A regional education authority is tendering for tracked robot cars for its technical colleges. Students will use them to learn mapping and navigation with a lidar and a camera. It will order 2,000 a year.

The cars run indoors on vinyl and carpet, over door strips and up building ramps, often with an experiment strapped on board. The load must not block the lidar's scan. Students strip and rebuild the running gear and electronics with hand tools, so these must come apart and go back without damage. They need to read the car's state without a laptop and to see how it is wired. A teacher must be able to cut all power with one press.

The courses are written for the Raspberry Pi 4 (85 x 56 mm, M2.5 holes on 58 x 49 mm, 40-pin header). Colleges already own 12.6 V chargers with 5.5 x 2.1 mm plugs.

The maker builds small machines. It has moulding, machining, printing, sheet-metal and woodworking shops, and regular suppliers of castings, extrusions, springs, rubber parts, circuit boards and motors.

| Need | Target or limit |
|---|---|
| Size, to fit the storage lockers | 350 long, 260 wide, 340 mm high at most |
| Mass without load | 3 kg at most |
| Strapped load | 5 kg |
| Speed on the level | 0.2 m/s at least |
| Turning | on the spot, also loaded |
| Ramp | 1 in 12, loaded |
| Door strips | 10 mm high |
| Lidar | 8 m, all round, 10 scans a second |
| Camera, aimed by hand | 80° to each side, 30° up, 45° down |
| Running time | 30 minutes a charge |

# The design

**What the load does to the drive**

The 5 kg load sets the drive. My tally of the car itself is about 1.9 kg, so the tracks carry 6.9 kg, or 68 N. Turning on the spot is the hard case, because the tracks scrub sideways. With 173.5 mm between the outer road wheels, tracks 193 mm apart and friction of 0.7, each track must pull 0.7 x 68 x 173.5 / (4 x 193) = 10.7 N. On a 24.4 mm sprocket radius that is 0.26 N m; I allow 0.27 for drag in the links. The ramp asks for less: 5.6 N of slope and perhaps 3.4 N of drag, shared by two sprockets, is 0.11 N m each.

A 25 mm gearmotor at 45:1 gives 0.14 N m rated and 0.59 N m stalled. It covers the ramp continuously and the loaded turn for short spells. Current follows torque, so the turn draws about 1.4 A against 0.7 A rated. The controller allows 20 A²s above rated before it folds back, which is about 14 s, and a full turn takes around 4 s. A larger motor would turn all day, but two motors in line set the hull's width. These reach 60 mm inward from each side plate, sockets included, and leave 16 mm between them in a 140 mm hull. With 40 mm tracks outside, the car is 233 mm wide.

**Hull**

A moulded tub is the alternative. It would need side cores for every axle hole and thick bosses behind them, and students could not take it apart. I choose 2 mm 5052 aluminium: two side plates with a top flange, four folded cross plates and a flat deck, all held by M3 screws and nuts. Laser and brake suit 2,000 sets, and ask only for one bend radius and flat blanks. Steel of the same thickness would weigh 2.9 times as much.

The load sits on the bonnet, 92 mm above the floor. The lidar's optics begin at 197 mm, so there is 105 mm of height for it. There it also balances the electronics: the loaded centre of mass lies about 57 mm behind the front road wheels and 116 mm ahead of the rear ones.

**Running gear**

Wheels turn on fixed M5 bolts, without suspension. For a car rocking on a door strip I let the middle pair carry everything, 34 N a wheel. The bearing's centre is 29 mm outside the plate, so the bolt sees 1 N m. The front idler's bolt sees more, 41 N and 1.2 N m when the track stalls in reverse: about 190 MPa of bending at the thread root and 35 MPa from tightening, within the 450 MPa yield usual for stainless screws. Nylon spacers clamp only the bearing's inner ring. The wheel is ABS, moulded with its bearing seat to size, since we need 20,000 a year.

The bought track has 81 links at 8 mm pitch. To tension it I could slide the front idler, but both runs pull on that, 41 N at stall. The top roller only deflects the upper run and feels about 11 N, and the other wheels stay put. Its 24 mm of travel takes up about 8.5 mm of track, more than one link, so a worn loop can be shortened by a link and tightened again.

The sprocket is two laser-cut discs on 17 mm brass posts. The track's guide horns run between them. An aluminium coupling carries it, locked on the motor shaft's flat by a set screw. The overhang is a compromise: the 24 N stall pull acts 24.5 mm outside the start of the shaft's flat and bends the 3.5 mm section there to about 115 MPa, with some 50 MPa of torsion on top. I expect the gearbox bush to wear first. Before release the motor's supplier must confirm that it bears this side load; if not, the coupling needs an outer bearing.

**Where the lidar and the camera go**

With the lidar on the roof and the camera below it, the scan would be clear all round. But a load of full height would then fill the lower part of the camera's picture, and the scan would pass over more low furniture. I put the lidar on the middle deck and the camera on the top deck, with its lens 275 mm up. The price is that the four posts of the top deck cross the scan.

The fixed board feeds the lidar head by coils and reads it by light, both on the axis, so the motor can't stand there. It hangs to one side and drives by a round belt, 50.5 to 8.5 mm between cord centres, or 5.9:1. The head turns on a thin 17 x 26 mm bearing that leaves the middle open. I allow 0.003 N m at 600 rpm, which is 0.19 W from a 0.5 W motor. At 3,860 samples a second, each scan has 386 points.

The camera is aimed by hand and held by friction. Two disc springs pressed 0.2 mm give 65 N and about 60 N mm on the tilt. A head of some 40 g, centred 35 mm out, needs 14 N mm. I size its mount for a 10 N push by hand. The lidar and camera housings are moulded in ABS; the visor is polycarbonate.

**Decks, power and leads**

The middle and top decks are smoked acrylic, 5 and 2 mm thick. They are laser-cut without tooling, insulate, and let students see the wiring. The computer and driver board stack on their common hole pattern. The touch screen plugs in on top, over a window in the middle deck. A red latching button beside it opens the gate line of the main MOSFET, so a pulled plug also cuts everything.

Three 18650 cells hold 11.1 V x 2.2 Ah = 24 Wh. The 5 V side takes 19 W, or 21 W through its converter, both motors at rated current take 16 W, and the brake relay 0.4 W. That gives about 40 minutes. The charging socket hangs on the pack's lead. Motor leads rise behind the hull deck, and the camera's lead loops behind the top deck to the computer.

**Building and stripping**

The side plates and cross plates go together first, then the motors with their plugs, the hull deck, and the computer stack. Couplings, wheels, sprockets and tracks follow; each track closes with one pin before its roller is raised. The battery goes on hook-and-loop tape. The middle deck comes with its lidar already built, then the screen, then the top deck with the camera. The battery slides out forwards between standoffs about 80 mm apart.

**Check against the brief**

- Size: met. 308 x 233 x 300 mm, and about 306 high with the camera tilted to its tallest. With the lidar moved to the roof, as below, the height is 162 mm to the middle deck, 82 for the tilting camera, 2 for the roof and 46 for the lidar, or about 292 mm.
- Mass: met by tally at about 1.9 kg, to be weighed. The data sheet keeps the 3 kg limit.
- Load of 5 kg: met. The bonnet sees about 41 MPa even with the load at one point in mid-span, against a yield of about 190 MPa. Up to 105 mm tall, the load stays under the scan.
- Speed: met, 19 x 8.04 mm a turn at 100 rpm is 0.25 m/s.
- Turning: met on paper unloaded, at 0.07 N m against 0.14 rated; loaded, only for spells of about 14 s. Carpet may grip harder than I assume and is to be tested.
- Ramp: the climb is met on paper; the track's drag is to be tested. There is no mechanical brake, so whether a loaded car stands still there with its power cut is to be tested too. To keep it from running away, a relay under the driver board shorts both motors when the power goes: the slope's 0.07 N m a sprocket, 12% of stall, then makes it creep at about 12% of no-load speed. Rolling motors feed the 12 V rail and could hold the relay in, so it is made to drop out below 8 V. Its contacts are rated 8 A, and a motor shorted at full speed gives 3 A at most. The creep stays open: the authority must be asked whether it may remain, or the motors need holding brakes.
- Door strips: to be tested. The side plates clear them by 6 mm, but climbing a square 10 mm edge with the load may take nearly stall torque. If the car stalls, it needs a slower gearbox.
- Lidar: 8 m and 10 scans a second by the module's and drive's ratings. All-round view is missed: each post hides 5 to 7° from the laser and partly shades the lens at a second bearing. The camera's lead crosses the plane too. The lidar must therefore go on the roof after all, with the camera and its lead below the scan, at the price I gave above. The roof must rise by at least 22 mm to clear the tilting camera, and whether it and its posts stay out of the picture is still to be checked.
- Camera: met, 90° to each side, 34° upward and 50° downward straight ahead. With the camera turned about 35° aside, a square corner of its foot would stop it at about 42°. I therefore cut both front corners back to a 45° cone round the pan axis, 24.5 mm in radius at the foot's top, which lies 7.5 mm under the tilt axis. The camera's underside is 12.5 mm from that axis, so at 45° it clears the cone by 12.5 - 0.707 x (24.5 - 7.5) = 0.5 mm at every angle of pan, and it reaches about 46° at the corners.
- Running time: met on paper, to be tested with loaded turns.
- Computer (58 x 49 mm holes, 40 pins), charger plug (5.5 x 2.1 mm, three cells at 4.2 V), display (3.5 inch), visible wiring (see-through smoked decks) and stop (one press turns off the main MOSFET): met.
- Stripping with hand tools: met for the running gear and boards, which are screwed and plugged, but the hull, motor and sprocket screws need fresh threadlocker each time, and the lock nuts wear, so threadlocker and spare nuts must come with the car. Missed for the camera: its shells are cemented, and must be screwed together instead.

Other weak spots are mine to own. The car is top-heavy and would tip backward at about 24° unloaded. The middle deck is only about 5 mm wide at one corner of the screen window, and must be widened there. The expansion header can be reached only with the screen lifted off.

I have not yet worked the lidar's move to the roof, the screwed camera shells or the wider middle deck into the model that follows, and they hold up the release.

design.py (build123d, millimetres) builds the pieces and their assembly, and ends with product, the parts list, where each made piece names the folder of its shop programs. Its other words: bodies: what moves as one, the first standing still; joins: how the copies of a body hold; joints: a tree, each at 0 in the pose drawn; stops: copies that meet at the end of a range; couples: gears, screws, belts and cables; rolls: how it runs on the floor; cables: drawn only; order: each copy with the way it comes from, and how far; show: about six seconds of the product at work; along: threaded on before the wire is fixed; carries: the load of its use; yearly: how many are made in a year; spec: the ratings, loads, sizes and flows of such a product; drives: what moves each axis; tools: tool points with their payload. Part 1 of 3:

FILE: design.py
"""Tracked lidar SLAM robot car. x across (+x is the robot's left), the front toward -y, y = 0 at the middle road wheel."""
import functools
import math

from build123d import *


# Fasteners
M3_HOLE, M5_HOLE, M25_HOLE = 3.4, 5.5, 2.8
TAPPING_PILOT, TAPPING_HOLE = 1.75, 2.5  # for 2.2 screws in ABS
SLOT = 3.4
PAN_HEADS = {2: (4, 1.6), 2.2: (4.2, 1.8), 3: (5.6, 2.4), 5: (9.5, 3.7)}
FLAT_HEAD, M3_FLATS, M3_HEX_H = (5.6, 1), 5.5, 2
DRAFT = 1

# Hull: 2 mm sheet
SHEET, BEND_R = 2, 2
HULL_HALF = 70
INNER_HALF = HULL_HALF - SHEET
FLANGE_Z = 120
DECK_Z = FLANGE_Z + SHEET
FLANGE_NARROW, FLANGE_WIDE = 9, 16
FLANGE_FRONT, FLANGE_REAR = -21, 128
FLANGE_TABS = ((FLANGE_FRONT, 2), (80, FLANGE_REAR))  # the rear one reaches under the computer base's screw
DECK_HALF, DECK_FRONT, DECK_REAR = 66.5, -22, 129
DECK_SCREW_X, DECK_SCREW_YS = 59.5, (-9, 116.5)
DECK_SIDE_SLOT_X, DECK_FRONT_SLOT_Y = 60, -12
DECK_SLOTS_ACROSS = ((-46.5, 42.5, 103.5), (-46.5, 42.5, 58), (-26.5, -6.5, 11), (-47.5, -4.5, DECK_FRONT_SLOT_Y), (4.5, 47.5, DECK_FRONT_SLOT_Y))
DECK_SLOTS_ALONG = ((-33.5, 61.5, 95), (-20, 63, 77), (-14, 63, 77), (8, 64, 90), (13.5, 66, 83), (27.5, 62, 77), (33.5, 62, 77), (54.5, 62, 77),
                    (-33.5, -3, 48), (-46.5, 12, 34), (1, 14, 26), (8, -2, 19), (13.5, 8, 26),
                    *((side * DECK_SIDE_SLOT_X, *ends) for side in (1, -1) for ends in ((3, 48), (55, 106))))
DECK_WINDOWS = (((0, 41.5), 34, 20), ((45.5, 25), 13.5, 36))
SIDE_OUTLINE = ((-133, 59.5, 8), (-91.5, 14, 8), (-80, 23, 6), (-61, 30, 8), (-26, 30, 8), (-9, 23.5, 4), (0, 13.5, 7.5), (9, 23.5, 4), (26, 30, 8), (51, 30, 8),
                (76, 22.5, 4), (86, 14.5, 9), (161, 51, 4), (155, 83.5, 6), (96, 99.5, 2.5), (105, 105.5, 4), (132, 106, 4.5))
SIDE_BROW = ((-6, 109.5, 4), (-37, 92, 3), (-93, 92, 2), (-116.5, 68.5, 3))
SIDE_WINDOWS = ((((-46.5, 55), (-53, 72), (8.5, 72), (14.5, 55)), 4), (((30.5, 55), (24.5, 72), (69, 72), (75, 55)), 4), (((-19, 96), (-1, 109.5), (31, 109.5), (4, 96)), 1.5))
SIDE_SPARE_HOLES = ((23, 43.5), (125.5, 110))
TENSION_SLOT = (72, 96)  # its stroke is worth more than one link
TAB_DEPTH, TAB_HOLE_DROP, TAB_CORNER = 12, 7, 3
FACE_HALF = INNER_HALF - SHEET - BEND_R
# Cross plates: middle of the outer face (y, z), slope, the tabs' span and their holes
BONNET_AT, BONNET_SLOPE, BONNET_TAB, BONNET_HOLES = (-59, 92), 0, (-29, 29), (-11, 19)
GRILLE_AT, GRILLE_SLOPE, GRILLE_TAB, GRILLE_HOLES = (-107, 78), 45, (-14, 14), (-6, 6)
BELLY_AT, BELLY_SLOPE, BELLY_TAB, BELLY_HOLES = (-77, 51), 0, (-27, 27), (-10, 10)
TAIL_AT, TAIL_SLOPE, TAIL_TAB, TAIL_HOLES = (158, 68), -79, (-14, 14), (-6, 6)
CROSS_PLATES = {"Bonnet": (BONNET_AT, BONNET_SLOPE, BONNET_HOLES), "Grille": (GRILLE_AT, GRILLE_SLOPE, GRILLE_HOLES),
                "Belly plate": (BELLY_AT, BELLY_SLOPE, BELLY_HOLES), "Tail plate": (TAIL_AT, TAIL_SLOPE, TAIL_HOLES)}
LOUVRES = ((0, 88), (7.5, 79), (-7.5, 79))
LAMP_X, LAMP_D = 52.5, 8
PLATE_SLOT_X, PLATE_SLOT_L = 32, 50

# Running gear
TRACK_X = 96.5
WHEEL_D, WHEEL_W, WHEEL_WALL, WHEEL_RIBS = 39, 10, 2.4, 6
BEARING_BORE, BEARING_D, BEARING_W, BEARING_FLANGE, BEARING_RING = 5, 16, 5, (18, 1), 8.2      # F625ZZ
WHEEL_PRESS, WHEEL_SEAT_L, WHEEL_BORE, WHEEL_PLAY = 0.09, 2.8, 8.8, 0.5
WHEEL_WEB = WHEEL_W - BEARING_W - WHEEL_PLAY
# The short spacer passes through the wheel, which is captive between the bearing's flange and the long spacer's end
SHORT_SPACER, SPACER_BORE = (8, WHEEL_W - BEARING_W + WHEEL_PLAY), 5.2
LONG_SPACER = (10, TRACK_X + WHEEL_W / 2 - BEARING_W - SHORT_SPACER[1] - HULL_HALF)
AXLE_L, AXLE_HEAD = 40, (11.8, 2.8)
AXLE_Z = 25
SPROCKET_AT, IDLER_AT, ROAD_WHEEL_YS, ROLLER_Y = (116, 62.5), (-120, 59.5), (-90.5, 0, 83), 17.5
TEETH, TOOTH_TIP_R, TOOTH_TIP_W = 19, 26.3, 1.3
POST_R, POST_L = 13, 17
WINDOW_R, WINDOW_CHORD, WINDOW_CORNER = 20, 10.3, 2.2
INDEX_R, INDEX_D = 19, 2

# Track links, pinned together
PITCH, LINKS, LINK_W = 8, 81, 40
KNUCKLE_R, KNUCKLE_GAP = 1.75, 0.2
SHOE_Z = (-0.25, 1.35)
GROUSER_Z, GROUSER_HALF, GROUSER_Y = -3.75, 15.8, (-0.3, 1.3)
FAST_KNUCKLES, FREE_KNUCKLES = ((2.4, 6.4), (12.6, 15.8)), ((0, 2.2), (6.6, 12.4), (16, 18.2))
TOOTH_WINDOW = (7.9, 11.1)
TREAD_RIBS, TREAD_RIB_W = ((2.9, 1.6), (5.9, 7), (13.1, 12), (15.2, 15.3)), 0.9
HORN_X, HORN_T, HORN_H = 6.2, 1.6, 7
PIN_D, PIN_PLAY, PIN_L = 1.5, 0.08, 38
RUN_PITCH = PITCH + PIN_PLAY / 2  # pulled taut, each pin lies against its eye
PITCH_R = RUN_PITCH / 2 / math.sin(math.pi / TEETH)

# 25GA370 gearmotor: 4 mm shaft with a flat, two M3 at 17 round a 7 mm boss
GEARBOX_D, GEARBOX_L, CAN_D, CAN_L = 25, 21, 24.4, 31
MOTOR_BOSS, MOTOR_SCREW_R, SHAFT_D, SHAFT_L, SHAFT_FLAT = (7, 2.5), 8.5, 4, 12, (3.5, 8)
GEAR_RATIO = 45
ENCODER_GAP, ENCODER_T, ENCODER_SOCKET_R = 0.8, 1.2, 8

# Coupling: the floor of its bore stops on the shaft's end, and its spigot centres the outer disc
COUPLING_D, COUPLING_FLAT, COUPLING_FLAT_L, COUPLING_SPIGOT, COUPLING_EDGE = 10, 1, 21, (7, 1.6), 0.3
COUPLING_BORE_L, SHAFT_EDGE, SET_SCREW_AT, SET_SCREW_L, END_THREAD_L, END_DRILL_L = 9, 0.5, 5.5, 4, 10, 13
COUPLING_START = INNER_HALF + SHAFT_L - COUPLING_BORE_L
COUPLING_SHOULDER = TRACK_X + POST_L / 2 - COUPLING_START
COUPLING_L = COUPLING_SHOULDER + COUPLING_SPIGOT[1]

# Acrylic decks on brass standoffs
LOWER_STANDOFF_L, UPPER_STANDOFF_LS, STANDOFF_AF, STUD_L, STANDOFF_THREAD = 35, (35, 25), 4.7, 6, 7
MID_T, TOP_T, BASE_T = 5, 2, 3
MID_UNDER = DECK_Z + LOWER_STANDOFF_L
MID_Z = MID_UNDER + MID_T
TOP_UNDER = MID_Z + sum(UPPER_STANDOFF_LS)
TOP_Z = TOP_UNDER + TOP_T
TOWER_Y = 49.5
LOWER_STANDOFFS = [(side * x, y) for x, y in ((43, DECK_FRONT_SLOT_Y), (54.5, 75)) for side in (1, -1)]
UPPER_STANDOFFS = [(side * 45.5, TOWER_Y + way * 22.5) for way in (-1, 1) for side in (1, -1)]
MID_HALF = ((19.5, -23), (21, -33), (44, -33), (62, -22), (68, 2.5), (59.5, 13), (60, 26.5), (74, 26.5), (90, TOWER_Y), (74, 72.5), (61, 72.5),
            (61, 81), (70, 85), (76, 118), (72, 154), (62, 163), (21, 163), (19.5, 158))
MID_SLOTS = (((60.5, 38), (60.5, 57.5)), ((74, 38), (74, 58)), ((32, 40), (54, 40)), ((30, 64), (54, 64)), ((24.5, 49), (24.5, 56)), ((24, -6.5), (35.5, -6.5)))
MID_WING_HOLE, MID_CABLE_WINDOW = (60.5, 31.5), ((25, 24), 8.5, 28)
SCREEN_WINDOW = ((20.5, 120), 91, 64)
STOP_AT, STOP_D, STOP_THREAD_L, STOP_BODY_L, STOP_LUG_YS = (-55, 140), 12, 10, 14, (2, -2)  # the main switch, which is the stop button
TOP_HALF = ((62, 29.5), (69, 40), (88.5, 40), (89, 20), (79, 12.5))
TOP_HOLES = ((78.5, 29), (78.5, -29), (74.5, 0), (16, 16), (16, -16), (24.5, 34.5))
TOP_SLOT, TOP_LUG = ((27, -22.5), (40, -22.5)), ((18, 29.5), (21, 39), (27, 39), (32, 29.5))
TOP_CHEVRON, TOP_TRIANGLE = ((43, 0), (63.5, 20), (66, 17.5), (48.5, 0)), ((57, 0), (64, 5.5))

# Computer stack: Raspberry Pi 4, 85 x 56, M2.5 holes on 58 x 49, 2 x 20 header at 2.54
PI_L, PI_W, PI_T, PI_HOLES, PI_MARGIN, HEADER_PITCH = 85, 56, 1.5, (58, 49), 3.5, 2.54
STACK_AT = (31.5, 118.5)
PI_SPACER_L, PI_STANDOFF_L, DRIVER_T = 4, 19, 1.6
SCREEN_STANDOFF_L, NYLON_STUD_L, COMPUTER_SCREW_L = 12, 8, 15
PI_Z = DECK_Z + BASE_T + PI_SPACER_L
DRIVER_Z = PI_Z + PI_T + PI_STANDOFF_L
SCREEN_Z = DRIVER_Z + DRIVER_T + SCREEN_STANDOFF_L
BOARD_X = PI_HOLES[0] / 2 + PI_MARGIN - PI_L / 2
HEADER_Y = -PI_HOLES[1] / 2
BASE_OUTLINE = ((34, -38), (34, -16), (21, -12), (21, 12), (34, 16), (34, 32), (-34, 32), (-34, -38), (-17, -38), (-14, -30), (20, -30), (23, -38))
BASE_SCREWS, BASE_SPARE_HOLE = ((DECK_SIDE_SLOT_X, 85.5), (8, 85.5)), (30, 19)
BASE_SINK = 4.8
USB_YS, USB_FACE, USB_ZS, NETWORK_Y = (1, 19), -55.5, (4.2, 12.4), -17.75
SERVO_HEADER_AT, SERVO_PINS = (29, 0), 15
MOTOR_PLUG, STOP_PLUG, POWER_PLUG = (16, 11.8, 6), (6, 7.6, 4.8), (10.2, 13, 5.2)      # Molex MicroClasp, JST PH and XT30 sockets: width, depth, height
MOTOR_SOCKET_XS, MOTOR_SOCKET_Y, STOP_SOCKET_AT = (-17, -41), PI_W / 2 - MOTOR_PLUG[1], (BOARD_X - PI_L / 2 + STOP_PLUG[1], -4)
POWER_SOCKET_AT, IMU_AT, METER_AT, RELAY_AT = (-40, -17), (14, -17), (9, 24), (8, 10.5)
MOTOR_LEAD_D = 4  # two AWG 22 cores for the motor and four AWG 28 for its encoder
SCREEN_L, SCREEN_W, SCREEN_FRAME_H, BEZEL_T, BEZEL_CORNER, BEZEL_WINDOW = 84.5, 55.5, 3.8, 0.2, 4.5, (4.5, 1.4)
PLUG_GRIP = 0.02

# Battery: three 18650 cells in a sleeve
BATTERY_AT, CELL_D, BATTERY_L, PAD_T = (3, 30.5), 18.6, 72, 1.5
BATTERY_Z = DECK_Z + PAD_T + CELL_D / 2

# Lidar
LIDAR_Y, LIDAR_REACH = 31, 44.5
LIDAR_POST_L, LIDAR_POST_X, LIDAR_POST_YS = 17, 19, (-37.5, 14.5)
LIDAR_WALL, RING_PRESS = 1.5, 0.06
LIDAR_BOARD_Z = MID_Z + LIDAR_POST_L
LIDAR_BASE_Z = LIDAR_BOARD_Z + 1
LIDAR_BASE_H, HOOD_H, HOOD_R, HOOD_NOSE_R, HOOD_WAIST_Y, HOOD_EDGE = 6.5, 5.5, 29.5, 13.5, -34, 0.6
HOOD_SKIRT, HOOD_PILOT, HOOD_PLAY = 1.4, (0.8, 1), 0.15  # the base's lip inside the skirt: width, height
HOOD_EAR_AT, HOOD_EAR_D, BOLT_FLOOR = (0, 32.5), 7, 2
HOOD_Z = LIDAR_BASE_Z + LIDAR_BASE_H
HEAD_Z, HEAD_D, HEAD_H = HOOD_Z + HOOD_H + 0.8, 60, 15.5
HEAD_TURN = 45
HEAD_SCREWS, HEAD_SCREW_SINK = ((14, -4), (-14, -4), (0, 18)), 1.9
LASER_X, LENS_X, EYE_Z, EYE_D, LENS_WINDOW_L = 14, -12, 8, 9, 16
RING_BORE, RING_D, RING_W, RING_STEP = 17, 26, 5, 19.9  # bearing 6803
TABLE_D, TABLE_T, TABLE_GAP, DRUM_D, TABLE_BOSS_H = 53, 2, 1, 49, 3
TABLE_Z = HOOD_Z + 4.5
MODULE_Z = TABLE_Z + TABLE_T + TABLE_BOSS_H
RING_FLOOR, RING_SEAT = 2, 3
RING_TOP, KEEPERS, KEEPER_FLANGE, KEEPER_SCREW_L = RING_FLOOR + RING_W, ((15.2, 0), (-15.2, 0)), (6, 0.5), 6.5
SPIRAL_RING, SPIRAL_GROOVE, SPIGOT_LAND = (16.45, 19.75, 0.45), 0.6, 0.8
SPIGOT_SHOULDER = LIDAR_BASE_Z + RING_FLOOR + RING_W - TABLE_Z
# The head's light gate passes over a ring of vanes on the base; the narrow vane marks straight ahead
VANES, VANE_R, VANE_T, VANE_H, VANE_W, INDEX_VANE_W = 15, 20.3, 1.1, 3.3, 4.2, 2
GATE_W, GATE_L, GATE_SLOT, GATE_FOOT = 3.2, 4.5, 2, HOOD_Z + 1.5
BELT_Z, BELT_CORD, PULLEY_D, PULLEY_ROOT, PULLEY_H, PULLEY_PRESS = HOOD_Z + 2, 1.5, 9.5, 7, 3, 0.03
SPIN_MOTOR_D, SPIN_MOTOR_L, SPIN_SHAFT_D, SPIN_SCREW_X = 24.4, 19, 2, 8.5

# Camera: its sizes are from the tilt axis
CAMERA_AT = (0, 42, 241.5)
CAMERA_WALL, VISOR_WALL, CAMERA_STEP = 2.1, 1.4, 1
SHELL_POSTS, SHELL_POST_D, SHELL_PEG, PEG_PRESS = ((-20.5, 19), (-6, 46), (5, 30)), 3, (2.2, 4), 0.08
CLIP_W, CLIP_Y, CLIP_TOP, CLIP_WALL, CLIP_LIP, CLIP_BLOCK, CLIP_PAD_T = 30, (-24, 10), -7.5, 2, 11.5, 14, 3
CLIP_LEG, CLIP_LIP_R = 3.5, 3
CLIP_CORNER_R = 24.5  # from the pan axis, at the top: the camera looks 45 degrees down over the front corners
CLIP_SCREWS, CLIP_BOSS_D = ((0, -17), (10.5, 6.5), (-10.5, 6.5)), 5
FORK_W, FORK_L, FORK_EAR, FORK_FLOOR, FORK_STEM, TILT_PIN_D = 25, 12, 2, 3, 5.2, 3
LENS_Z, LENS_D, MIC_Z = 34, 13, 46
CAMERA_CORNERS = dict(chin=(0, -32, 17), lip=(0, -32, 24), brow=(0, -30.5, 55.5), jaw=(16, -27.5, 17), foot=(0, -28, 12.5), foot_side=(16, -23.5, 12.8),
                      heel=(0, 3, 12.5), heel_side=(16, 2, 12.8), nape=(0, 12.5, 21), nape_side=(16.5, 10.5, 21), back=(0, 13, 35), back_side=(18, 11, 35),
                      crown=(0, 5, 51.5), crown_side=(15.5, 3.5, 51.3), temple=(19.3, -12, 51.5), eye=(18.8, -23.5, 46.5), brow_side=(14.5, -26.5, 54.7),
                      visor_top=(16.6, -24, 46), visor_tip=(16.3, -17, 36), visor_foot=(13.6, -26.5, 25))
VISOR_DEPTH, VISOR_T, VISOR_SILL, VISOR_BEVEL = 1.8, 1, 24.5, (1.8, 1)
VISOR_BROW, VISOR_WING = ((25, 48), (0, 42.5)), ((-27, 23.5), (-16.5, 36), (-24, 48))
CREST_STEPS = ((14.3, 0.5, -4, 1), (13.2, 1.5, -5, 2.1))      # half width, set-back, rear end, height
TILT_RANGE, TILT_KNUCKLE_R = (-34, 50), 3
TILT_PIN_L, TILT_PIN_PRESS, TILT_EYE_D, TILT_THROAT = 16, 0.04, 3.25, 2
# The right ear is clamped between a fibre washer and a shim by two disc springs on a shoulder screw: 65 N, 60 N mm of friction
TILT_WASHER, TILT_SHIM, TILT_SPRING, TILT_SPRING_H = (3.2, 6, 0.8), (3.2, 8, 0.3), (3.2, 8, 0.3), 0.45
TILT_SHOULDER_L, TILT_THREAD_L, TILT_INSERT_L = TILT_WASHER[2] + FORK_EAR + TILT_SHIM[2] + 2 * TILT_SPRING_H, 3.8, 4
KNUCKLE_HALF = FORK_W / 2 - FORK_EAR - TILT_WASHER[2]
PAN_RANGE, PAN_LUG_R, PAN_LUG_ANGLE, PAN_LUG_H, PAN_PLAY, PAN_BOSS = 90, 5.6, 60, 1.8, 0.2, (15, 1.2)
PAN_WASHER_Z = CLIP_TOP - CLIP_WALL - PAN_BOSS[1] - 0.5
LEAD_Z, LEAD_D, LEAD_COLLAR = 19, 3.2, (6, 2)
NECK_SECTIONS = (((-5, 13.4), (-5, 6.5), (5, 6.5), (5, 15.5), (2.5, 13.4)), ((-2.6, 7), (-2.6, 0), (2.6, 0), (2.6, 7)))
CAMERA_BOARD, CAMERA_BOARD_Y = 25, -14.5
CAMERA_RIB_T, CAMERA_RIB_L, CAMERA_STOP_W, CAMERA_BOARD_PLAY = 1.2, 20, 5, 0.1

SIDES = {"left": 1, "right": -1}


# ---------------------------------------------------------------- helpers

def rounded_outline(corners):
    """A face through corners (u, v) or (u, v, radius)."""
    with BuildSketch(mode=Mode.PRIVATE) as outline:
        points = [c[:2] for c in corners]
        area = sum(a[0] * b[1] - a[1] * b[0] for a, b in zip(points, points[1:] + points[:1]))
        Polygon(*(points if area > 0 else points[::-1]), align=None)
        for u, v, *radius in corners:
            if radius and radius[0]:
                fillet(outline.vertices().sort_by_distance((u, v, 0))[0], radius[0])
    return outline.sketch


def both_sides(half):
    """The corners of a whole outline from those of its +x half."""
    return [*half, *((-u, *rest) for u, *rest in reversed(half) if u)]


def slot_between(a, b, width=SLOT):
    """A round-ended slot, a to b overall."""
    with BuildSketch(mode=Mode.PRIVATE) as slot:
        with Locations(((a[0] + b[0]) / 2, (a[1] + b[1]) / 2)):
            SlotOverall(math.dist(a, b), width, rotation=math.degrees(math.atan2(b[1] - a[1], b[0] - a[0])))
    return slot.sketch


def block(x, y, z):
    """A box between the given limits."""
    return Solid.make_box(x[1] - x[0], y[1] - y[0], z[1] - z[0], Plane(origin=(x[0], y[0], z[0])))


def rod(d, z, at=(0, 0), draft=0):
    """An upright cylinder from z[0] to z[1]; with draft it narrows toward z[1]."""
    length, plane = abs(z[1] - z[0]), Plane(origin=(*at, z[0]), z_dir=(0, 0, z[1] - z[0]), x_dir=(1, 0, 0))
    return Solid.make_cone(d / 2, d / 2 - length * math.tan(math.radians(draft)), length, plane) if draft else Solid.make_cylinder(d / 2, length, plane)


def turned(profile):
    """A solid of revolution about z from corners (r, z)."""
    with BuildPart(mode=Mode.PRIVATE) as part:
        with BuildSketch(Plane.XZ):
            add(rounded_outline(profile))
        revolve(axis=Axis.Z)
    return part.part


def cross_place(at, slope):
    return Location((0, *at), (slope, 0, 0))


def outward(side, x, y, z, turn=0):
    """A place on that side of the hull, with z pointing outward."""
    return Location((side * x, y, z)) * Rotation(turn, 0, 0) * Rotation(0, side * 90, 0)


def cross_screws(name):
    """Where a cross plate's screws pass the side plates: (y, z)."""
    at, slope, holes = CROSS_PLATES[name]
    return [tuple((cross_place(at, slope) * Location((0, v, -TAB_HOLE_DROP))).position)[1:] for v in holes]


# ---------------------------------------------------------------- the track's run

def track_pins(roller_z):
    """The pins (y, z), one pitch apart, on a loop drawn taut round the sprocket and the wheels, and by how much it fails to close."""
    r = WHEEL_D / 2 + KNUCKLE_R
    wheels = [(*SPROCKET_AT, PITCH_R), (ROLLER_Y, roller_z, r), (*IDLER_AT, r), (ROAD_WHEEL_YS[0], AXLE_Z, r), (ROAD_WHEEL_YS[-1], AXLE_Z, r)]
    normals = []
    for (y0, z0, r0), (y1, z1, r1) in zip(wheels, wheels[1:] + wheels[:1]):
        normals.append(math.atan2(z1 - z0, y1 - y0) - math.acos((r0 - r1) / math.hypot(y1 - y0, z1 - z0)))
    rim = lambda k, a: (wheels[k][0] + wheels[k][2] * math.cos(a), wheels[k][1] + wheels[k][2] * math.sin(a))
    runs = []
    for k in range(len(wheels)):
        wrap, a, b = (normals[k] - normals[k - 1]) % math.tau, rim(k, normals[k]), rim((k + 1) % len(wheels), normals[k])
        runs.append((wrap * wheels[k][2], lambda t, k=k, wrap=wrap: rim(k, normals[k - 1] + t * wrap)))
        runs.append((math.dist(a, b), lambda t, a=a, b=b: (a[0] + t * (b[0] - a[0]), a[1] + t * (b[1] - a[1]))))
    whole = sum(length for length, _ in runs)

    def point(s):
        s %= whole
        for length, along in runs:
            if s <= length:
                return along(s / length)
            s -= length

    start = sum(length for length, _ in runs[:7]) + ROAD_WHEEL_YS[1] - ROAD_WHEEL_YS[0]  # the first pin lies under the middle wheel
    s, pins = start, []
    for _ in range(LINKS):
        pins.append(point(s))
        s += RUN_PITCH
        for _ in range(4):
            s += RUN_PITCH - math.dist(point(s), pins[-1])
    return pins, start + whole - s


def taut_roller_height():
    """The top roller is raised in its slot until the track is taut."""
    low, high = TENSION_SLOT
    for _ in range(24):
        middle = (low + high) / 2
        low, high = (middle, high) if track_pins(middle)[1] < 0 else (low, middle)
    return low


ROLLER_Z = taut_roller_height()
TRACK_PINS = track_pins(ROLLER_Z)[0]
WHEELS = {"front idler": IDLER_AT, "front wheel": (ROAD_WHEEL_YS[0], AXLE_Z), "middle wheel": (ROAD_WHEEL_YS[1], AXLE_Z),
          "rear wheel": (ROAD_WHEEL_YS[2], AXLE_Z), "top roller": (ROLLER_Y, ROLLER_Z)}
REAR_PIN = max(TRACK_PINS)
SPROCKET_TURN = math.degrees(math.atan2(REAR_PIN[1] - SPROCKET_AT[1], REAR_PIN[0] - SPROCKET_AT[0])) + 1.5 * 360 / TEETH


# ---------------------------------------------------------------- hull

def side_plate_web():
    """The upright part of a side plate in (y, z), up to where the flange's bend begins."""
    top = FLANGE_Z - SHEET - BEND_R
    with BuildSketch(mode=Mode.PRIVATE) as web:
        add(rounded_outline([*SIDE_OUTLINE, (FLANGE_REAR, top - 1), (FLANGE_REAR, top), (FLANGE_FRONT, top), (FLANGE_FRONT, top - 1.5), *SIDE_BROW]))
        for corners, radius in SIDE_WINDOWS:
            add(rounded_outline([(*c, radius) for c in corners]), mode=Mode.SUBTRACT)
        add(slot_between((ROLLER_Y, TENSION_SLOT[0] - M5_HOLE / 2), (ROLLER_Y, TENSION_SLOT[1] + M5_HOLE / 2), M5_HOLE), mode=Mode.SUBTRACT)
        with Locations(IDLER_AT, *((y, AXLE_Z) for y in ROAD_WHEEL_YS)):
            Circle(M5_HOLE / 2, mode=Mode.SUBTRACT)
        with Locations(*SIDE_SPARE_HOLES, *(p for name in CROSS_PLATES for p in cross_screws(name))):
            Circle(M3_HOLE / 2, mode=Mode.SUBTRACT)
        with Locations(SPROCKET_AT):
            Circle(MOTOR_BOSS[0] / 2 + 0.15, mode=Mode.SUBTRACT)
            with PolarLocations(MOTOR_SCREW_R, 4):
                Circle(M3_HOLE / 2, mode=Mode.SUBTRACT)
    return web.sketch


def side_plate_flange():
    """The flat of the top flange in (x, y), from where the bend ends."""
    root, narrow, wide = HULL_HALF - SHEET - BEND_R, HULL_HALF - FLANGE_NARROW, HULL_HALF - FLANGE_WIDE
    (a, b), (c, d) = FLANGE_TABS
    with BuildSketch(mode=Mode.PRIVATE) as flange:
        add(rounded_outline([(root, a), (root, d), (wide, d, 2), (wide, c, 2), (narrow, c, 1), (narrow, b, 1), (wide, b, 2), (wide, a, 2)]))
        with Locations(*((DECK_SCREW_X, y) for y in DECK_SCREW_YS), BASE_SCREWS[0]):
            Circle(M3_HOLE / 2, mode=Mode.SUBTRACT)
    return flange.sketch


def bend_section(x, z):
    """The quarter ring in (x, z) of a bend whose outer corner is at x, z."""
    with BuildSketch(mode=Mode.PRIVATE) as ring:
        with Locations((x - SHEET - BEND_R, z - SHEET - BEND_R)):
            Circle(SHEET + BEND_R)
            Circle(BEND_R, mode=Mode.SUBTRACT)
            Rectangle(10, 10, align=Align.MIN, mode=Mode.INTERSECT)
    return ring.sketch


@functools.cache
def make_left_side_plate():
    with BuildPart() as plate:
        with BuildSketch(Plane.YZ.offset(INNER_HALF)):
            add(side_plate_web())
        extrude(amount=SHEET)
        with BuildSketch(Plane.XZ.offset(-FLANGE_REAR)):
            add(bend_section(HULL_HALF, FLANGE_Z))
        extrude(amount=FLANGE_REAR - FLANGE_FRONT)
        with BuildSketch(Plane.XY.offset(FLANGE_Z - SHEET)):
            add(side_plate_flange())
        extrude(amount=SHEET)
    return plate.part


def make_right_side_plate():
    with BuildPart() as plate:
        add(make_left_side_plate())
        mirror(about=Plane.YZ, mode=Mode.REPLACE)
    return plate.part


def make_hull_deck():
    with BuildPart() as deck:
        with BuildSketch():
            with Locations((0, (DECK_FRONT + DECK_REAR) / 2)):
                RectangleRounded(2 * DECK_HALF, DECK_REAR - DECK_FRONT, 2)
            for x0, x1, y in DECK_SLOTS_ACROSS:
                add(slot_between((x0, y), (x1, y)), mode=Mode.SUBTRACT)
            for x, y0, y1 in DECK_SLOTS_ALONG:
                add(slot_between((x, y0), (x, y1)), mode=Mode.SUBTRACT)
            for (x, y), w, h in DECK_WINDOWS:
                corners = both_sides([(w / 2 - 4, -h / 2), (w / 2, 4 - h / 2), (w / 2, h / 2 - 4), (w / 2 - 4, h / 2)])
                add(rounded_outline([(x + u, y + v, 2) for u, v in corners]), mode=Mode.SUBTRACT)
            with Locations(*((side * DECK_SCREW_X, y) for side in (1, -1) for y in DECK_SCREW_YS)):
                Circle(M3_HOLE / 2, mode=Mode.SUBTRACT)
            with Locations(LOWER_STANDOFFS[3]):  # for the right rear standoff
                Circle(M3_HOLE / 2, mode=Mode.SUBTRACT)
        extrude(amount=SHEET)
    return deck.part


def cross_tab(span, root):
    """A cross plate's tab in (depth under the outer face, y), from the depth root on."""
    return rounded_outline([(root, span[0]), (TAB_DEPTH, span[0], TAB_CORNER), (TAB_DEPTH, span[1], TAB_CORNER), (root, span[1])])


def cross_plate(face, span, holes):
    """A face with a tab bent down at each end; the outer face is z = 0."""
    with BuildPart() as plate:
        with BuildSketch(Plane.XZ.offset(-span[1])):
            add(bend_section(INNER_HALF, 0))
        extrude(amount=span[1] - span[0])
        with BuildSketch(Plane(origin=(INNER_HALF - SHEET, 0, 0), x_dir=(0, 0, -1), z_dir=(1, 0, 0))):
            add(cross_tab(span, SHEET + BEND_R))
            with Locations(*((TAB_HOLE_DROP, y) for y in holes)):
                Circle(M3_HOLE / 2, mode=Mode.SUBTRACT)
        extrude(amount=SHEET)
        mirror(about=Plane.YZ)
        extrude(face, amount=-SHEET)
    return plate.part


def louvred(half):
    with BuildSketch(mode=Mode.PRIVATE) as face:
        add(rounded_outline(both_sides(half)))
        for y, length in LOUVRES:
            add(slot_between((-length / 2, y), (length / 2, y)), mode=Mode.SUBTRACT)
        with Locations((LAMP_X, 0), (-LAMP_X, 0)):
            Circle(LAMP_D / 2, mode=Mode.SUBTRACT)
    return face.sketch


def grille_face():
    low, high = GRILLE_TAB
    return louvred([(0, low - 8, 10), (48, low, 10), (FACE_HALF, low), (FACE_HALF, high), (41, high, 2), (37, high + 2.5, 2)])


def tail_face():
    return louvred([(FACE_HALF, TAIL_TAB[0]), (FACE_HALF, TAIL_TAB[1])])


def bonnet_face():
    front, rear = BONNET_TAB
    with BuildSketch(mode=Mode.PRIVATE) as face:
        add(rounded_outline(both_sides([(58, front - 7, 2), (FACE_HALF - 1, front - 2, 2), (FACE_HALF - 1, front), (FACE_HALF, front), (FACE_HALF, rear)])))
        with Locations(*((side * (PLATE_SLOT_X + 1), y) for side in (1, -1) for y in (-17, 14))):
            SlotOverall(PLATE_SLOT_L, SLOT, mode=Mode.SUBTRACT)
        with Locations((0, front - 1.5)):
            SlotOverall(38, SLOT, mode=Mode.SUBTRACT)
            with GridLocations(82, 0, 2, 1):
                SlotOverall(35, SLOT, mode=Mode.SUBTRACT)
    return face.sketch


def belly_face():
    front, rear = BELLY_TAB
    with BuildSketch(mode=Mode.PRIVATE) as face:
        add(rounded_outline(both_sides([(FACE_HALF - 4, front - 3, 1), (FACE_HALF - 1, front), (FACE_HALF, front), (FACE_HALF, rear), (FACE_HALF - 1, rear), (FACE_HALF - 4, rear + 3, 1)])))
        with GridLocations(2 * PLATE_SLOT_X - 4, 40, 2, 2):
            SlotOverall(PLATE_SLOT_L, SLOT, mode=Mode.SUBTRACT)
        with GridLocations(98, 0, 2, 1):
            Circle(9.5, mode=Mode.SUBTRACT)
    return face.sketch


def make_bonnet():
    return cross_plate(bonnet_face(), BONNET_TAB, BONNET_HOLES)


def make_grille():
    return cross_plate(grille_face(), GRILLE_TAB, GRILLE_HOLES)


def make_belly_plate():
    return cross_plate(belly_face(), BELLY_TAB, BELLY_HOLES)


def make_tail_plate():
    return cross_plate(tail_face(), TAIL_TAB, TAIL_HOLES)


# ---------------------------------------------------------------- running gear

@functools.cache
def sprocket_face():
    """A tooth, a post and the index hole lie on +x."""
    root_r, half = PITCH_R - KNUCKLE_R - 0.05, 180 / TEETH
    polar = lambda r, a: (r * math.cos(math.radians(a)), r * math.sin(math.radians(a)))
    tip, flank = math.degrees(TOOTH_TIP_W / 2 / TOOTH_TIP_R), half * 0.38
    with BuildSketch(mode=Mode.PRIVATE) as window:
        Circle(WINDOW_R)
        with Locations((-WINDOW_CHORD, 0)):
            Rectangle(WINDOW_R, 2 * WINDOW_R, align=(Align.MAX, Align.CENTER), mode=Mode.INTERSECT)
        fillet(window.vertices(), WINDOW_CORNER)
    with BuildSketch(mode=Mode.PRIVATE) as disc:
        with BuildLine():
            for k in range(TEETH):
                a, b = 2 * half * k, 2 * half * (k + 1)
                Polyline(polar(PITCH_R - 0.8, a - flank), polar(TOOTH_TIP_R, a - tip), polar(TOOTH_TIP_R, a + tip), polar(PITCH_R - 0.8, a + flank))
                ThreePointArc(polar(PITCH_R - 0.8, a + flank), polar(root_r, a + half), polar(PITCH_R - 0.8, b - flank))
        make_face()
        with PolarLocations(0, 3):
            add(window.sketch, mode=Mode.SUBTRACT)
        with PolarLocations(POST_R, 3):
            Circle(M3_HOLE / 2, mode=Mode.SUBTRACT)
        with Locations((INDEX_R, 0)):
            Circle(INDEX_D / 2, mode=Mode.SUBTRACT)
    return disc.sketch


def make_outer_sprocket():
    with BuildPart() as disc:
        extrude(sprocket_face(), amount=SHEET)
        Hole(COUPLING_SPIGOT[0] / 2 + 0.1)
    return disc.part


def make_inner_sprocket():
    with BuildPart() as disc:
        extrude(sprocket_face(), amount=SHEET)
        with BuildSketch():  # keyed by the coupling's flat
            Circle(COUPLING_D / 2 + 0.1)
            with Locations((COUPLING_FLAT - COUPLING_D / 2 - 0.1, 0)):
                Rectangle(COUPLING_D, COUPLING_D, align=(Align.MAX, Align.CENTER), mode=Mode.SUBTRACT)
        extrude(amount=SHEET, mode=Mode.SUBTRACT)
    return disc.part


def make_coupling():
    """The motor's end is z = 0; the flat and the set screw face -x."""
    r, spigot, edge, point = COUPLING_D / 2, COUPLING_SPIGOT[0] / 2, COUPLING_EDGE, 0.3
    with BuildPart() as coupling:
        add(turned([(SHAFT_D / 2 + edge, 0), (r - edge, 0), (r, edge), (r, COUPLING_SHOULDER - edge), (r - edge, COUPLING_SHOULDER), (spigot, COUPLING_SHOULDER),
                    (spigot, COUPLING_L - edge), (spigot - edge, COUPLING_L), (2.5, COUPLING_L), (2.5, COUPLING_L - END_THREAD_L),
                    (2.1, COUPLING_L - END_THREAD_L), (2.1, COUPLING_L - END_DRILL_L), (0, COUPLING_L - END_DRILL_L - point * 4.2),
                    (0, COUPLING_BORE_L), (SHAFT_D / 2, COUPLING_BORE_L), (SHAFT_D / 2, edge)]))
        add(block((-r, COUPLING_FLAT - r), (-r, r), (COUPLING_SHOULDER - COUPLING_FLAT_L, COUPLING_L)), mode=Mode.SUBTRACT)
        with BuildSketch(Plane.YZ):
            with Locations((0, SET_SCREW_AT)):
                Circle(1.5)
        extrude(amount=-r, mode=Mode.SUBTRACT)
    return coupling.part


def wheel_coring():
    # Pockets between ribs keep the walls even, where a plain inner face would sink
    with BuildPart(mode=Mode.PRIVATE) as coring:
        for hub, depth in ((BEARING_D, WHEEL_W - WHEEL_WALL), (WHEEL_BORE, WHEEL_WEB - WHEEL_WALL)):
            with BuildSketch():
                Circle(WHEEL_D / 2 - WHEEL_WALL + 0.1)
                Circle(hub / 2 + WHEEL_WALL - 0.1, mode=Mode.SUBTRACT)
                with PolarLocations(WHEEL_D / 4, WHEEL_RIBS):
                    Rectangle(WHEEL_D / 2, WHEEL_WALL / 2, mode=Mode.SUBTRACT)
            extrude(amount=depth, taper=DRAFT)
    return coring.part


def make_wheel():
    """The inner face is z = 0."""
    seat, lean = (BEARING_D - WHEEL_PRESS) / 2, math.tan(math.radians(0.7))
    recess, floor = BEARING_FLANGE[0] / 2 + 0.15, WHEEL_W - BEARING_FLANGE[1]
    with BuildPart() as wheel:
        add(turned([(WHEEL_BORE / 2, 0), (WHEEL_D / 2, 0), (WHEEL_D / 2 - WHEEL_W * lean, WHEEL_W, 0.6), (recess + 0.1, WHEEL_W), (recess, floor), (seat + 0.4, floor),
                    (seat + 0.1, floor - 0.3), (seat, WHEEL_WEB + WHEEL_SEAT_L), (seat, WHEEL_WEB), (WHEEL_BORE / 2 + 0.1, WHEEL_WEB)]))
        add(wheel_coring(), mode=Mode.SUBTRACT)
    return wheel.part


def track_link():
    """One link with the steel pin that is fast in it, which lies on the x axis; +z faces the wheels."""
    reach = KNUCKLE_R + KNUCKLE_GAP
    across = lambda d, y, x0, x1: Solid.make_cylinder(d / 2, x1 - x0, Plane(origin=(x0, y, 0), x_dir=(0, 1, 0), z_dir=(1, 0, 0)))
    with BuildPart(mode=Mode.PRIVATE) as link:
        add(block((0, LINK_W / 2), (reach, PITCH - reach), SHOE_Z))
        for y, spans in ((0, FAST_KNUCKLES), (PITCH, FREE_KNUCKLES)):
            for span in spans:
                add([block(span, sorted((y, PITCH / 2)), SHOE_Z), across(2 * KNUCKLE_R, y, *span)])
        with BuildSketch(Plane.YZ):  # grouser
            add(rounded_outline([(GROUSER_Y[0] - 0.3, 0), (GROUSER_Y[0], GROUSER_Z), (GROUSER_Y[1], GROUSER_Z), (GROUSER_Y[1] + 0.3, 0)]))
        extrude(amount=GROUSER_HALF)
        for x0, x1 in TREAD_RIBS:
            run = Vector(x1 - x0, PITCH - reach - GROUSER_Y[1], 0)
            with BuildSketch(Plane(origin=(x0, GROUSER_Y[1], 0), x_dir=run, z_dir=(run.Y, -run.X, 0))):
                add(rounded_outline([(-0.4, 0), (-0.4, GROUSER_Z + 0.6), (run.length - 0.3, SHOE_Z[0] - 0.6), (run.length - 0.3, 0)]))
            extrude(amount=TREAD_RIB_W / 2, both=True)
        add(block((LINK_W / 2 - 1.2, LINK_W / 2), (reach, PITCH - reach), (-KNUCKLE_R, 0)))
        with BuildSketch(Plane.XY.offset(SHOE_Z[1])):  # guide horn
            with Locations((HORN_X, PITCH / 2)):
                Rectangle(HORN_T, PITCH - 2 * reach - 0.2)
        with BuildSketch(Plane.XY.offset(HORN_H)):
            with Locations((HORN_X, PITCH / 2)):
                Rectangle(HORN_T - 0.4, 2.2)
        loft(ruled=True)
        add(block(TOOTH_WINDOW, (0, PITCH), (-KNUCKLE_R, KNUCKLE_R)), mode=Mode.SUBTRACT)
        add(across(2 * KNUCKLE_R, PITCH, *FREE_KNUCKLES[1]))
        for span in ((0, FAST_KNUCKLES[0][0]), (FAST_KNUCKLES[0][1], FAST_KNUCKLES[1][0])):  # room for the next link's knuckles
            add(block(span, (-reach, reach), (-reach, reach)), mode=Mode.SUBTRACT)
        add(across(PIN_D + PIN_PLAY, PITCH, 0, LINK_W), mode=Mode.SUBTRACT)
        add(across(PIN_D, 0, 0, PIN_L / 2))  # one solid with its link
        mirror(about=Plane.YZ)
    return link.part.solid()


def make_track():
    """The closed loop as it lies on the wheels, about x = 0."""
    link, ends = track_link(), zip(TRACK_PINS, TRACK_PINS[1:] + TRACK_PINS[:1])
    return Compound([Location((0, *a), (math.degrees(math.atan2(b[1] - a[1], b[0] - a[0])), 0, 0)) * link for a, b in ends])


# ---------------------------------------------------------------- acrylic decks

def make_middle_deck():
    with BuildPart() as deck:
        with BuildSketch():
            add(rounded_outline([(*c, 1.5) for c in both_sides(MID_HALF)]))
            for side in (1, -1):
                for a, b in MID_SLOTS:
                    add(slot_between((side * a[0], a[1]), (side * b[0], b[1]), 3.6), mode=Mode.SUBTRACT)
            with Locations(*LOWER_STANDOFFS, *UPPER_STANDOFFS, *LIDAR_POSTS, *both_sides([MID_WING_HOLE])):
                Circle(1.8, mode=Mode.SUBTRACT)
            with Locations(STOP_AT):
                Circle(STOP_D / 2 + 0.15, mode=Mode.SUBTRACT)
            for at, w, h in (MID_CABLE_WINDOW, SCREEN_WINDOW):
                with Locations(at):
                    RectangleRounded(w, h, 1.5, mode=Mode.SUBTRACT)
        extrude(amount=MID_T)
    return deck.part


def make_top_deck():
    """About the middle of its four standoffs."""
    flipped = lambda corners: [(u, -v) for u, v in corners]
    with BuildPart() as deck:
        with BuildSketch():
            add(rounded_outline([(*c, 1.5) for c in both_sides([*flipped(TOP_HALF), *reversed(TOP_HALF), *reversed(TOP_LUG)])]))
            for side in (1, -1):
                for half in (TOP_CHEVRON, TOP_TRIANGLE):
                    add(rounded_outline([(side * u, v, 0.4) for u, v in [*half, *flipped(c for c in reversed(half) if c[1])]]), mode=Mode.SUBTRACT)
                add(slot_between(*((side * u, v) for u, v in TOP_SLOT)), mode=Mode.SUBTRACT)
            with Locations(*both_sides(TOP_HOLES), *((x, y - TOWER_Y) for x, y in UPPER_STANDOFFS)):
                Circle(M3_HOLE / 2, mode=Mode.SUBTRACT)
            with Locations(*((x, CAMERA_AT[1] + y - TOWER_Y) for x, y in CLIP_SCREWS)):
                Circle(TAPPING_HOLE / 2, mode=Mode.SUBTRACT)
        extrude(amount=TOP_T)
    return deck.part


def computer_base_face():
    with BuildSketch(mode=Mode.PRIVATE) as face:
        add(rounded_outline([(*c, 1.5) for c in BASE_OUTLINE]))
        with Locations(*((x - STACK_AT[0], y - STACK_AT[1]) for x, y in BASE_SCREWS), BASE_SPARE_HOLE):
            Circle(M3_HOLE / 2, mode=Mode.SUBTRACT)
    return face.sketch


def make_computer_base():
    with BuildPart() as base:
        extrude(computer_base_face(), amount=BASE_T)
        with Locations(Plane.XY.rotated((180, 0, 0))):
            with GridLocations(*PI_HOLES, 2, 2):
                CounterSinkHole(M25_HOLE / 2, BASE_SINK / 2, counter_sink_angle=90)
    return base.part


# ---------------------------------------------------------------- boards

def header_pins(at, columns, rows):
    return [(at[0] + (i - (columns - 1) / 2) * HEADER_PITCH, at[1] + (j - (rows - 1) / 2) * HEADER_PITCH) for i in range(columns) for j in range(rows)]


GPIO_PINS, SERVO_HEADER_PINS = header_pins((0, HEADER_Y), 20, 2), header_pins(SERVO_HEADER_AT, 2, SERVO_PINS)


def board_blank(thickness):
    """The Raspberry Pi's outline and holes, about the middle of the holes."""
    with BuildPart(mode=Mode.PRIVATE) as board:
        with BuildSketch():
            with Locations((BOARD_X, 0)):
                RectangleRounded(PI_L, PI_W, 3)
            with GridLocations(*PI_HOLES, 2, 2):
                Circle(2.7 / 2, mode=Mode.SUBTRACT)
        extrude(amount=thickness)
    return board.part


def pins_at(places, z, size=0.64):
    return [block((x - size / 2, x + size / 2), (y - size / 2, y + size / 2), z) for x, y in places]


def make_driver_board():
    with BuildPart() as board:
        add(board_blank(DRIVER_T))
        with Locations(*GPIO_PINS):
            Hole(0.5)
        with Locations(POWER_SOCKET_AT):  # XT30
            with GridLocations(0, 5, 1, 2):
                Hole(1.35)
    return board.part


# ---------------------------------------------------------------- lidar; its pieces lie about the head's axis

LIDAR_POSTS = [(side * LIDAR_POST_X, LIDAR_Y + y) for y in LIDAR_POST_YS for side in (1, -1)]
FRONT_POSTS, REAR_POSTS = ([(side * LIDAR_POST_X, y) for side in (1, -1)] for y in LIDAR_POST_YS)


def lidar_outline(inset=0):
    """Round the head, with a nose over the motor."""
    r, nose = HOOD_R - inset, HOOD_NOSE_R - inset
    waist = (nose, HOOD_WAIST_Y + inset * 0.3)
    touch = math.atan2(waist[1], waist[0]) + math.acos(r / math.hypot(*waist))
    shoulder = (r * math.cos(touch), r * math.sin(touch))
    with BuildSketch(mode=Mode.PRIVATE) as outline:
        with BuildLine():
            FilletPolyline((nose, -LIDAR_REACH), waist, shoulder, radius=6 + inset)
            ThreePointArc(shoulder, (0, r), (-shoulder[0], shoulder[1]))
            FilletPolyline((-shoulder[0], shoulder[1]), (-nose, waist[1]), (-nose, -LIDAR_REACH), radius=6 + inset)
            ThreePointArc((-nose, -LIDAR_REACH), (0, -LIDAR_REACH - nose), (nose, -LIDAR_REACH))
        make_face()
    return outline.sketch


def lidar_ears(d):
    return slot_between((-LIDAR_POST_X - d / 2, LIDAR_POST_YS[0]), (LIDAR_POST_X + d / 2, LIDAR_POST_YS[0]), d)


def lidar_tail():
    # The ear of the screw that holds the hood down at the rear
    return slot_between((0, HOOD_R - HOOD_EAR_D), (0, HOOD_EAR_AT[1] + HOOD_EAR_D / 2), HOOD_EAR_D)

def lidar_base_pockets():
    # The bearing's seat, and the wells that keep the heads of the rear bolts from turning
    seat = (RING_D - RING_PRESS) / 2
    with BuildPart(mode=Mode.PRIVATE) as pockets:
        add(turned([(0, RING_FLOOR), (seat, RING_FLOOR), (seat, RING_FLOOR + RING_SEAT), (seat + 0.1, LIDAR_BASE_H - 0.4), (seat + 0.3, LIDAR_BASE_H), (seat + 0.3, RING_TOP), (0, RING_TOP)]))
        with BuildSketch(Plane.XY.offset(BOLT_FLOOR)):
            with Locations(*REAR_POSTS):
                RegularPolygon(M3_FLATS / 2 + 0.08, 6, major_radius=False)
        extrude(amount=LIDAR_BASE_H - BOLT_FLOOR, taper=-0.6)
    return pockets.part


def lidar_vanes():
    with BuildSketch(mode=Mode.PRIVATE) as vanes:
        with PolarLocations(VANE_R, VANES - 1, 360 / VANES - 90, 360 - 360 / VANES):
            Rectangle(4 * VANE_T, VANE_W)
        with Locations((0, -VANE_R)):
            Rectangle(INDEX_VANE_W, 4 * VANE_T)
        Circle(VANE_R + VANE_T / 2, mode=Mode.INTERSECT)
        Circle(VANE_R - VANE_T / 2, mode=Mode.SUBTRACT)
    return vanes.sketch


def make_lidar_base():
    """Stands on z = 0."""
    under = LIDAR_BASE_H - LIDAR_WALL
    with BuildPart() as base:
        with BuildSketch(Plane.XY.offset(under)):
            add([lidar_outline(), lidar_ears(8), lidar_tail()])
        extrude(amount=LIDAR_WALL)
        with BuildSketch(Plane.XY.offset(LIDAR_BASE_H)):  # centres the hood
            add(lidar_outline(HOOD_SKIRT + HOOD_PLAY))
            add(lidar_outline(HOOD_SKIRT + HOOD_PLAY + HOOD_PILOT[0]), mode=Mode.SUBTRACT)
        extrude(amount=HOOD_PILOT[1])
        with BuildSketch(Plane.XY.offset(LIDAR_BASE_H)):
            add(lidar_vanes())
        extrude(amount=VANE_H, taper=0.6)
        add(turned([(HOOD_R - 3.6, under), (HOOD_R - 3.45, 0), (HOOD_R - 2.15, 0), (HOOD_R - 2, under)]))
        add(rod(RING_D + 3.4, (under, 0), draft=DRAFT))
        add([rod(7.6, (under, 0), at, DRAFT) for at in FRONT_POSTS])
        add([rod(9.4, (under, 0), at, DRAFT) for at in REAR_POSTS])
        add(rod(4.8, (under, 0), HOOD_EAR_AT, DRAFT))
        for at in KEEPERS:  # bosses of the screws that keep the bearing in
            add([rod(4.8, (under, 0), at, DRAFT), rod(4.8, (under, RING_TOP), at, DRAFT)])
        add(lidar_base_pockets(), mode=Mode.SUBTRACT)
        Hole(RING_D / 2 - 1.3)
        add([rod(TAPPING_PILOT + 0.1, (0, RING_TOP), at, 0.6) for at in (*KEEPERS, HOOD_EAR_AT)], mode=Mode.SUBTRACT)
        add([rod(M3_HOLE + 0.15, (0, LIDAR_BASE_H), at, 0.6) for at in FRONT_POSTS + REAR_POSTS], mode=Mode.SUBTRACT)
        with Locations((0, -LIDAR_REACH)):
            Hole(3.2)
            with GridLocations(2 * SPIN_SCREW_X, 0, 2, 1):
                Hole(1.1)
    return base.part


def hood_screw_well():
    return rod(4.6, (HOOD_H, HOOD_H - HEAD_SCREW_SINK), HOOD_EAR_AT, DRAFT)


def make_lidar_hood():
    """Covers the belt; its rim is z = 0."""
    under = HOOD_H - LIDAR_WALL
    with BuildPart() as hood:
        with BuildSketch(Plane.XY.offset(under)):
            add(lidar_outline())
        extrude(amount=-under, taper=DRAFT)
        with BuildSketch():
            add(lidar_outline(HOOD_SKIRT))
        extrude(amount=under, taper=DRAFT, mode=Mode.SUBTRACT)
        with BuildPart() as top:
            with BuildSketch(Plane.XY.offset(under)):
                add(lidar_outline())
            extrude(amount=LIDAR_WALL)
            fillet(top.edges().group_by(Axis.Z)[-1], HOOD_EDGE)
            with BuildSketch(Plane.XY.offset(under)):
                add([lidar_ears(7), lidar_tail()])
            extrude(amount=LIDAR_WALL)
            Hole(TABLE_D / 2 + TABLE_GAP)
        add([rod(5.8, (under, 0), at, DRAFT) for at in FRONT_POSTS])
        add(rod(HOOD_EAR_D, (under, 0), HOOD_EAR_AT, DRAFT))
        add(hood_screw_well(), mode=Mode.SUBTRACT)
        with Locations(*FRONT_POSTS):
            Hole(M3_HOLE / 2)
        with Locations(HOOD_EAR_AT):
            Hole(TAPPING_HOLE / 2)
    return hood.part


def make_lidar_turntable():
    # Disc, belt drum and bearing spigot; the disc's underside is z = 0
    shoulder, spigot, bore = SPIGOT_SHOULDER, (RING_BORE + RING_PRESS) / 2, RING_BORE / 2 - 1.7
    groove = shoulder - RING_W
    end = groove - SPIRAL_GROOVE - SPIGOT_LAND
    with BuildPart() as table:
        add(turned([(bore - 0.2, TABLE_T), (TABLE_D / 2, TABLE_T), (TABLE_D / 2, 0), (DRUM_D / 2 + 0.04, 0), (DRUM_D / 2 - 0.03, -4), (DRUM_D / 2 - 1.2, -4), (DRUM_D / 2 - 1.3, 0),
                    (RING_STEP / 2 - 0.3, 0), (RING_STEP / 2 - 0.4, shoulder), (spigot, shoulder), (spigot, shoulder - RING_SEAT), (spigot - 0.05, end + 0.3), (spigot - 0.3, end), (bore, end)]))
        add(up(0, 0, groove - SPIRAL_GROOVE) * make_ring(SPIRAL_RING[0], RING_STEP, SPIRAL_GROOVE), mode=Mode.SUBTRACT)
        add([rod(4.8, (TABLE_T, TABLE_T + TABLE_BOSS_H), at, DRAFT) for at in HEAD_SCREWS])
        with Locations(*HEAD_SCREWS):
            Hole(TAPPING_PILOT / 2)
        with BuildSketch():  # for the light gate
            with Locations((0, -VANE_R)):
                RectangleRounded(GATE_W + 1, GATE_L + 0.6, 0.4)
        extrude(amount=TABLE_T, taper=-DRAFT, mode=Mode.SUBTRACT)
    return table.part


def head_windows():
    """The laser's round window and the lens's oblong one, which open toward +y."""
    with BuildPart(mode=Mode.PRIVATE) as windows:
        with BuildSketch(Plane(origin=(0, HEAD_D / 2 + 10, EYE_Z), x_dir=(1, 0, 0), z_dir=(0, -1, 0))):
            with Locations((LASER_X, 0)):
                Circle(EYE_D / 2 + 0.25)
            with Locations((LENS_X, 0)):
                SlotOverall(LENS_WINDOW_L + 0.5, EYE_D + 0.5)
        extrude(amount=HEAD_D / 2 - 5, taper=DRAFT)
    return windows.part


def head_room():
    """The inside of the head, less its three screw bosses."""
    foot, ceiling = MODULE_Z + 1 - HEAD_Z, HEAD_H - LIDAR_WALL
    with BuildPart(mode=Mode.PRIVATE) as room:
        add(rod(HEAD_D - 2 * LIDAR_WALL, (0, ceiling), draft=DRAFT))
        for at in HEAD_SCREWS:
            add([rod(7, (ceiling, ceiling - 1.8), at, DRAFT), rod(5, (ceiling, foot), at, DRAFT)], mode=Mode.SUBTRACT)
    return room.part


def make_lidar_head():
    """Its rim is z = 0."""
    with BuildPart() as head:
        add(rod(HEAD_D, (0, HEAD_H), draft=DRAFT))
        fillet(head.edges().sort_by(Axis.Z)[-1], 1.2)
        add(head_room(), mode=Mode.SUBTRACT)
        add(head_windows(), mode=Mode.SUBTRACT)
        for at in HEAD_SCREWS:
            add([rod(4.6, (HEAD_H, HEAD_H - HEAD_SCREW_SINK), at, DRAFT), rod(2.8, (HEAD_H, 0), at, DRAFT)], mode=Mode.SUBTRACT)
        add(rod(2, (HEAD_H, HEAD_H - 0.5), (10, 1)), mode=Mode.SUBTRACT)
    return head.part


def make_lidar_pulley():
    # Flanged pulley under the hood
    r, root, bore = PULLEY_D / 2, PULLEY_ROOT / 2, SPIN_SHAFT_D / 2
    low, high = (PULLEY_H - BELT_CORD - 0.1) / 2, (PULLEY_H + BELT_CORD + 0.1) / 2
    with BuildPart() as pulley:
        add(turned([(bore, 0), (r, 0), (r, low), (root, low), (root, high), (r, high), (r, PULLEY_H), (bore, PULLEY_H)]))
    return pulley.part


# ---------------------------------------------------------------- camera; its pieces lie about the tilt axis

def facet(*names):
    """The plane through three of the camera's corners, facing outward."""
    a, b, c = (Vector(CAMERA_CORNERS[n]) for n in names)
    normal = (b - a).cross(c - a).normalized()
    return Plane(origin=a, z_dir=normal if normal.dot(a - Vector(0, -8, 34)) > 0 else -normal)


SHELL_FACETS = (("jaw", "temple", "nape_side"), ("chin", "lip", "jaw"), ("brow", "brow_side", "lip"), ("chin", "jaw", "foot"), ("foot", "foot_side", "heel"),
                ("heel", "heel_side", "nape"), ("nape", "nape_side", "back"), ("back", "back_side", "crown"), ("crown", "brow", "brow_side"),
                ("brow_side", "eye", "temple"), ("temple", "crown_side", "back_side"), ("brow_side", "temple", "crown_side"))
VISOR_FACETS = (facet("chin", "lip", "jaw").offset(-VISOR_DEPTH), facet("visor_top", "visor_tip", "visor_foot"))


def faceted(planes, start=0):
    """The left half of what lies within the planes."""
    with BuildPart(mode=Mode.PRIVATE) as solid:
        add(block((start, 30), (-40, 25), (5, 65)))
        for plane in planes:
            split(bisect_by=plane, keep=Keep.BOTTOM)
    return solid.part


def visor_field(inset=0):
    """The visor's outline: a V under the brow, and a pointed wing on each cheek."""
    with BuildPart(mode=Mode.PRIVATE) as field:
        with BuildSketch(Plane.XZ.offset(14)):
            add(rounded_outline(both_sides([(0, VISOR_SILL + inset), (25, VISOR_SILL - 0.25 + inset), *((x, z - inset) for x, z in VISOR_BROW)])))
        extrude(amount=25)
        with BuildSketch(Plane.YZ):
            add(rounded_outline([(-39, VISOR_WING[0][1]), *((y - 1.5 * inset, z) for y, z in VISOR_WING), (-39, VISOR_WING[-1][1])]))
        extrude(amount=25, both=True, mode=Mode.INTERSECT)
    return field.part


def visor_bevels():
    """The bevels round the visor's recess, along its sill and along the wing."""
    width, depth = VISOR_BEVEL

    def bevel(face, start, end, way):
        a, b = (face.intersect(Axis(point, way)) for point in (start, end))
        away = face.z_dir.cross(b - a).normalized()
        return Plane(origin=a + away * width, z_dir=away * depth - face.z_dir * width)

    front, cheek = facet("chin", "lip", "jaw"), facet("jaw", "temple", "nape_side")
    sill = bevel(front, (25, 0, VISOR_SILL - 0.25), (0, 0, VISOR_SILL), (0, 1, 0))
    wing = [bevel(cheek, (0, *b), (0, *a), (1, 0, 0)) for a, b in zip(VISOR_WING, VISOR_WING[1:])]
    brow = Plane(origin=(0, 0, VISOR_BROW[1][1]), z_dir=(VISOR_BROW[1][1] - VISOR_BROW[0][1], 0, VISOR_BROW[0][0]))
    return [faceted([sill, -front.offset(-depth), Plane.XY.offset(LENS_Z)], -1), faceted([*wing, -cheek.offset(-depth), brow])]
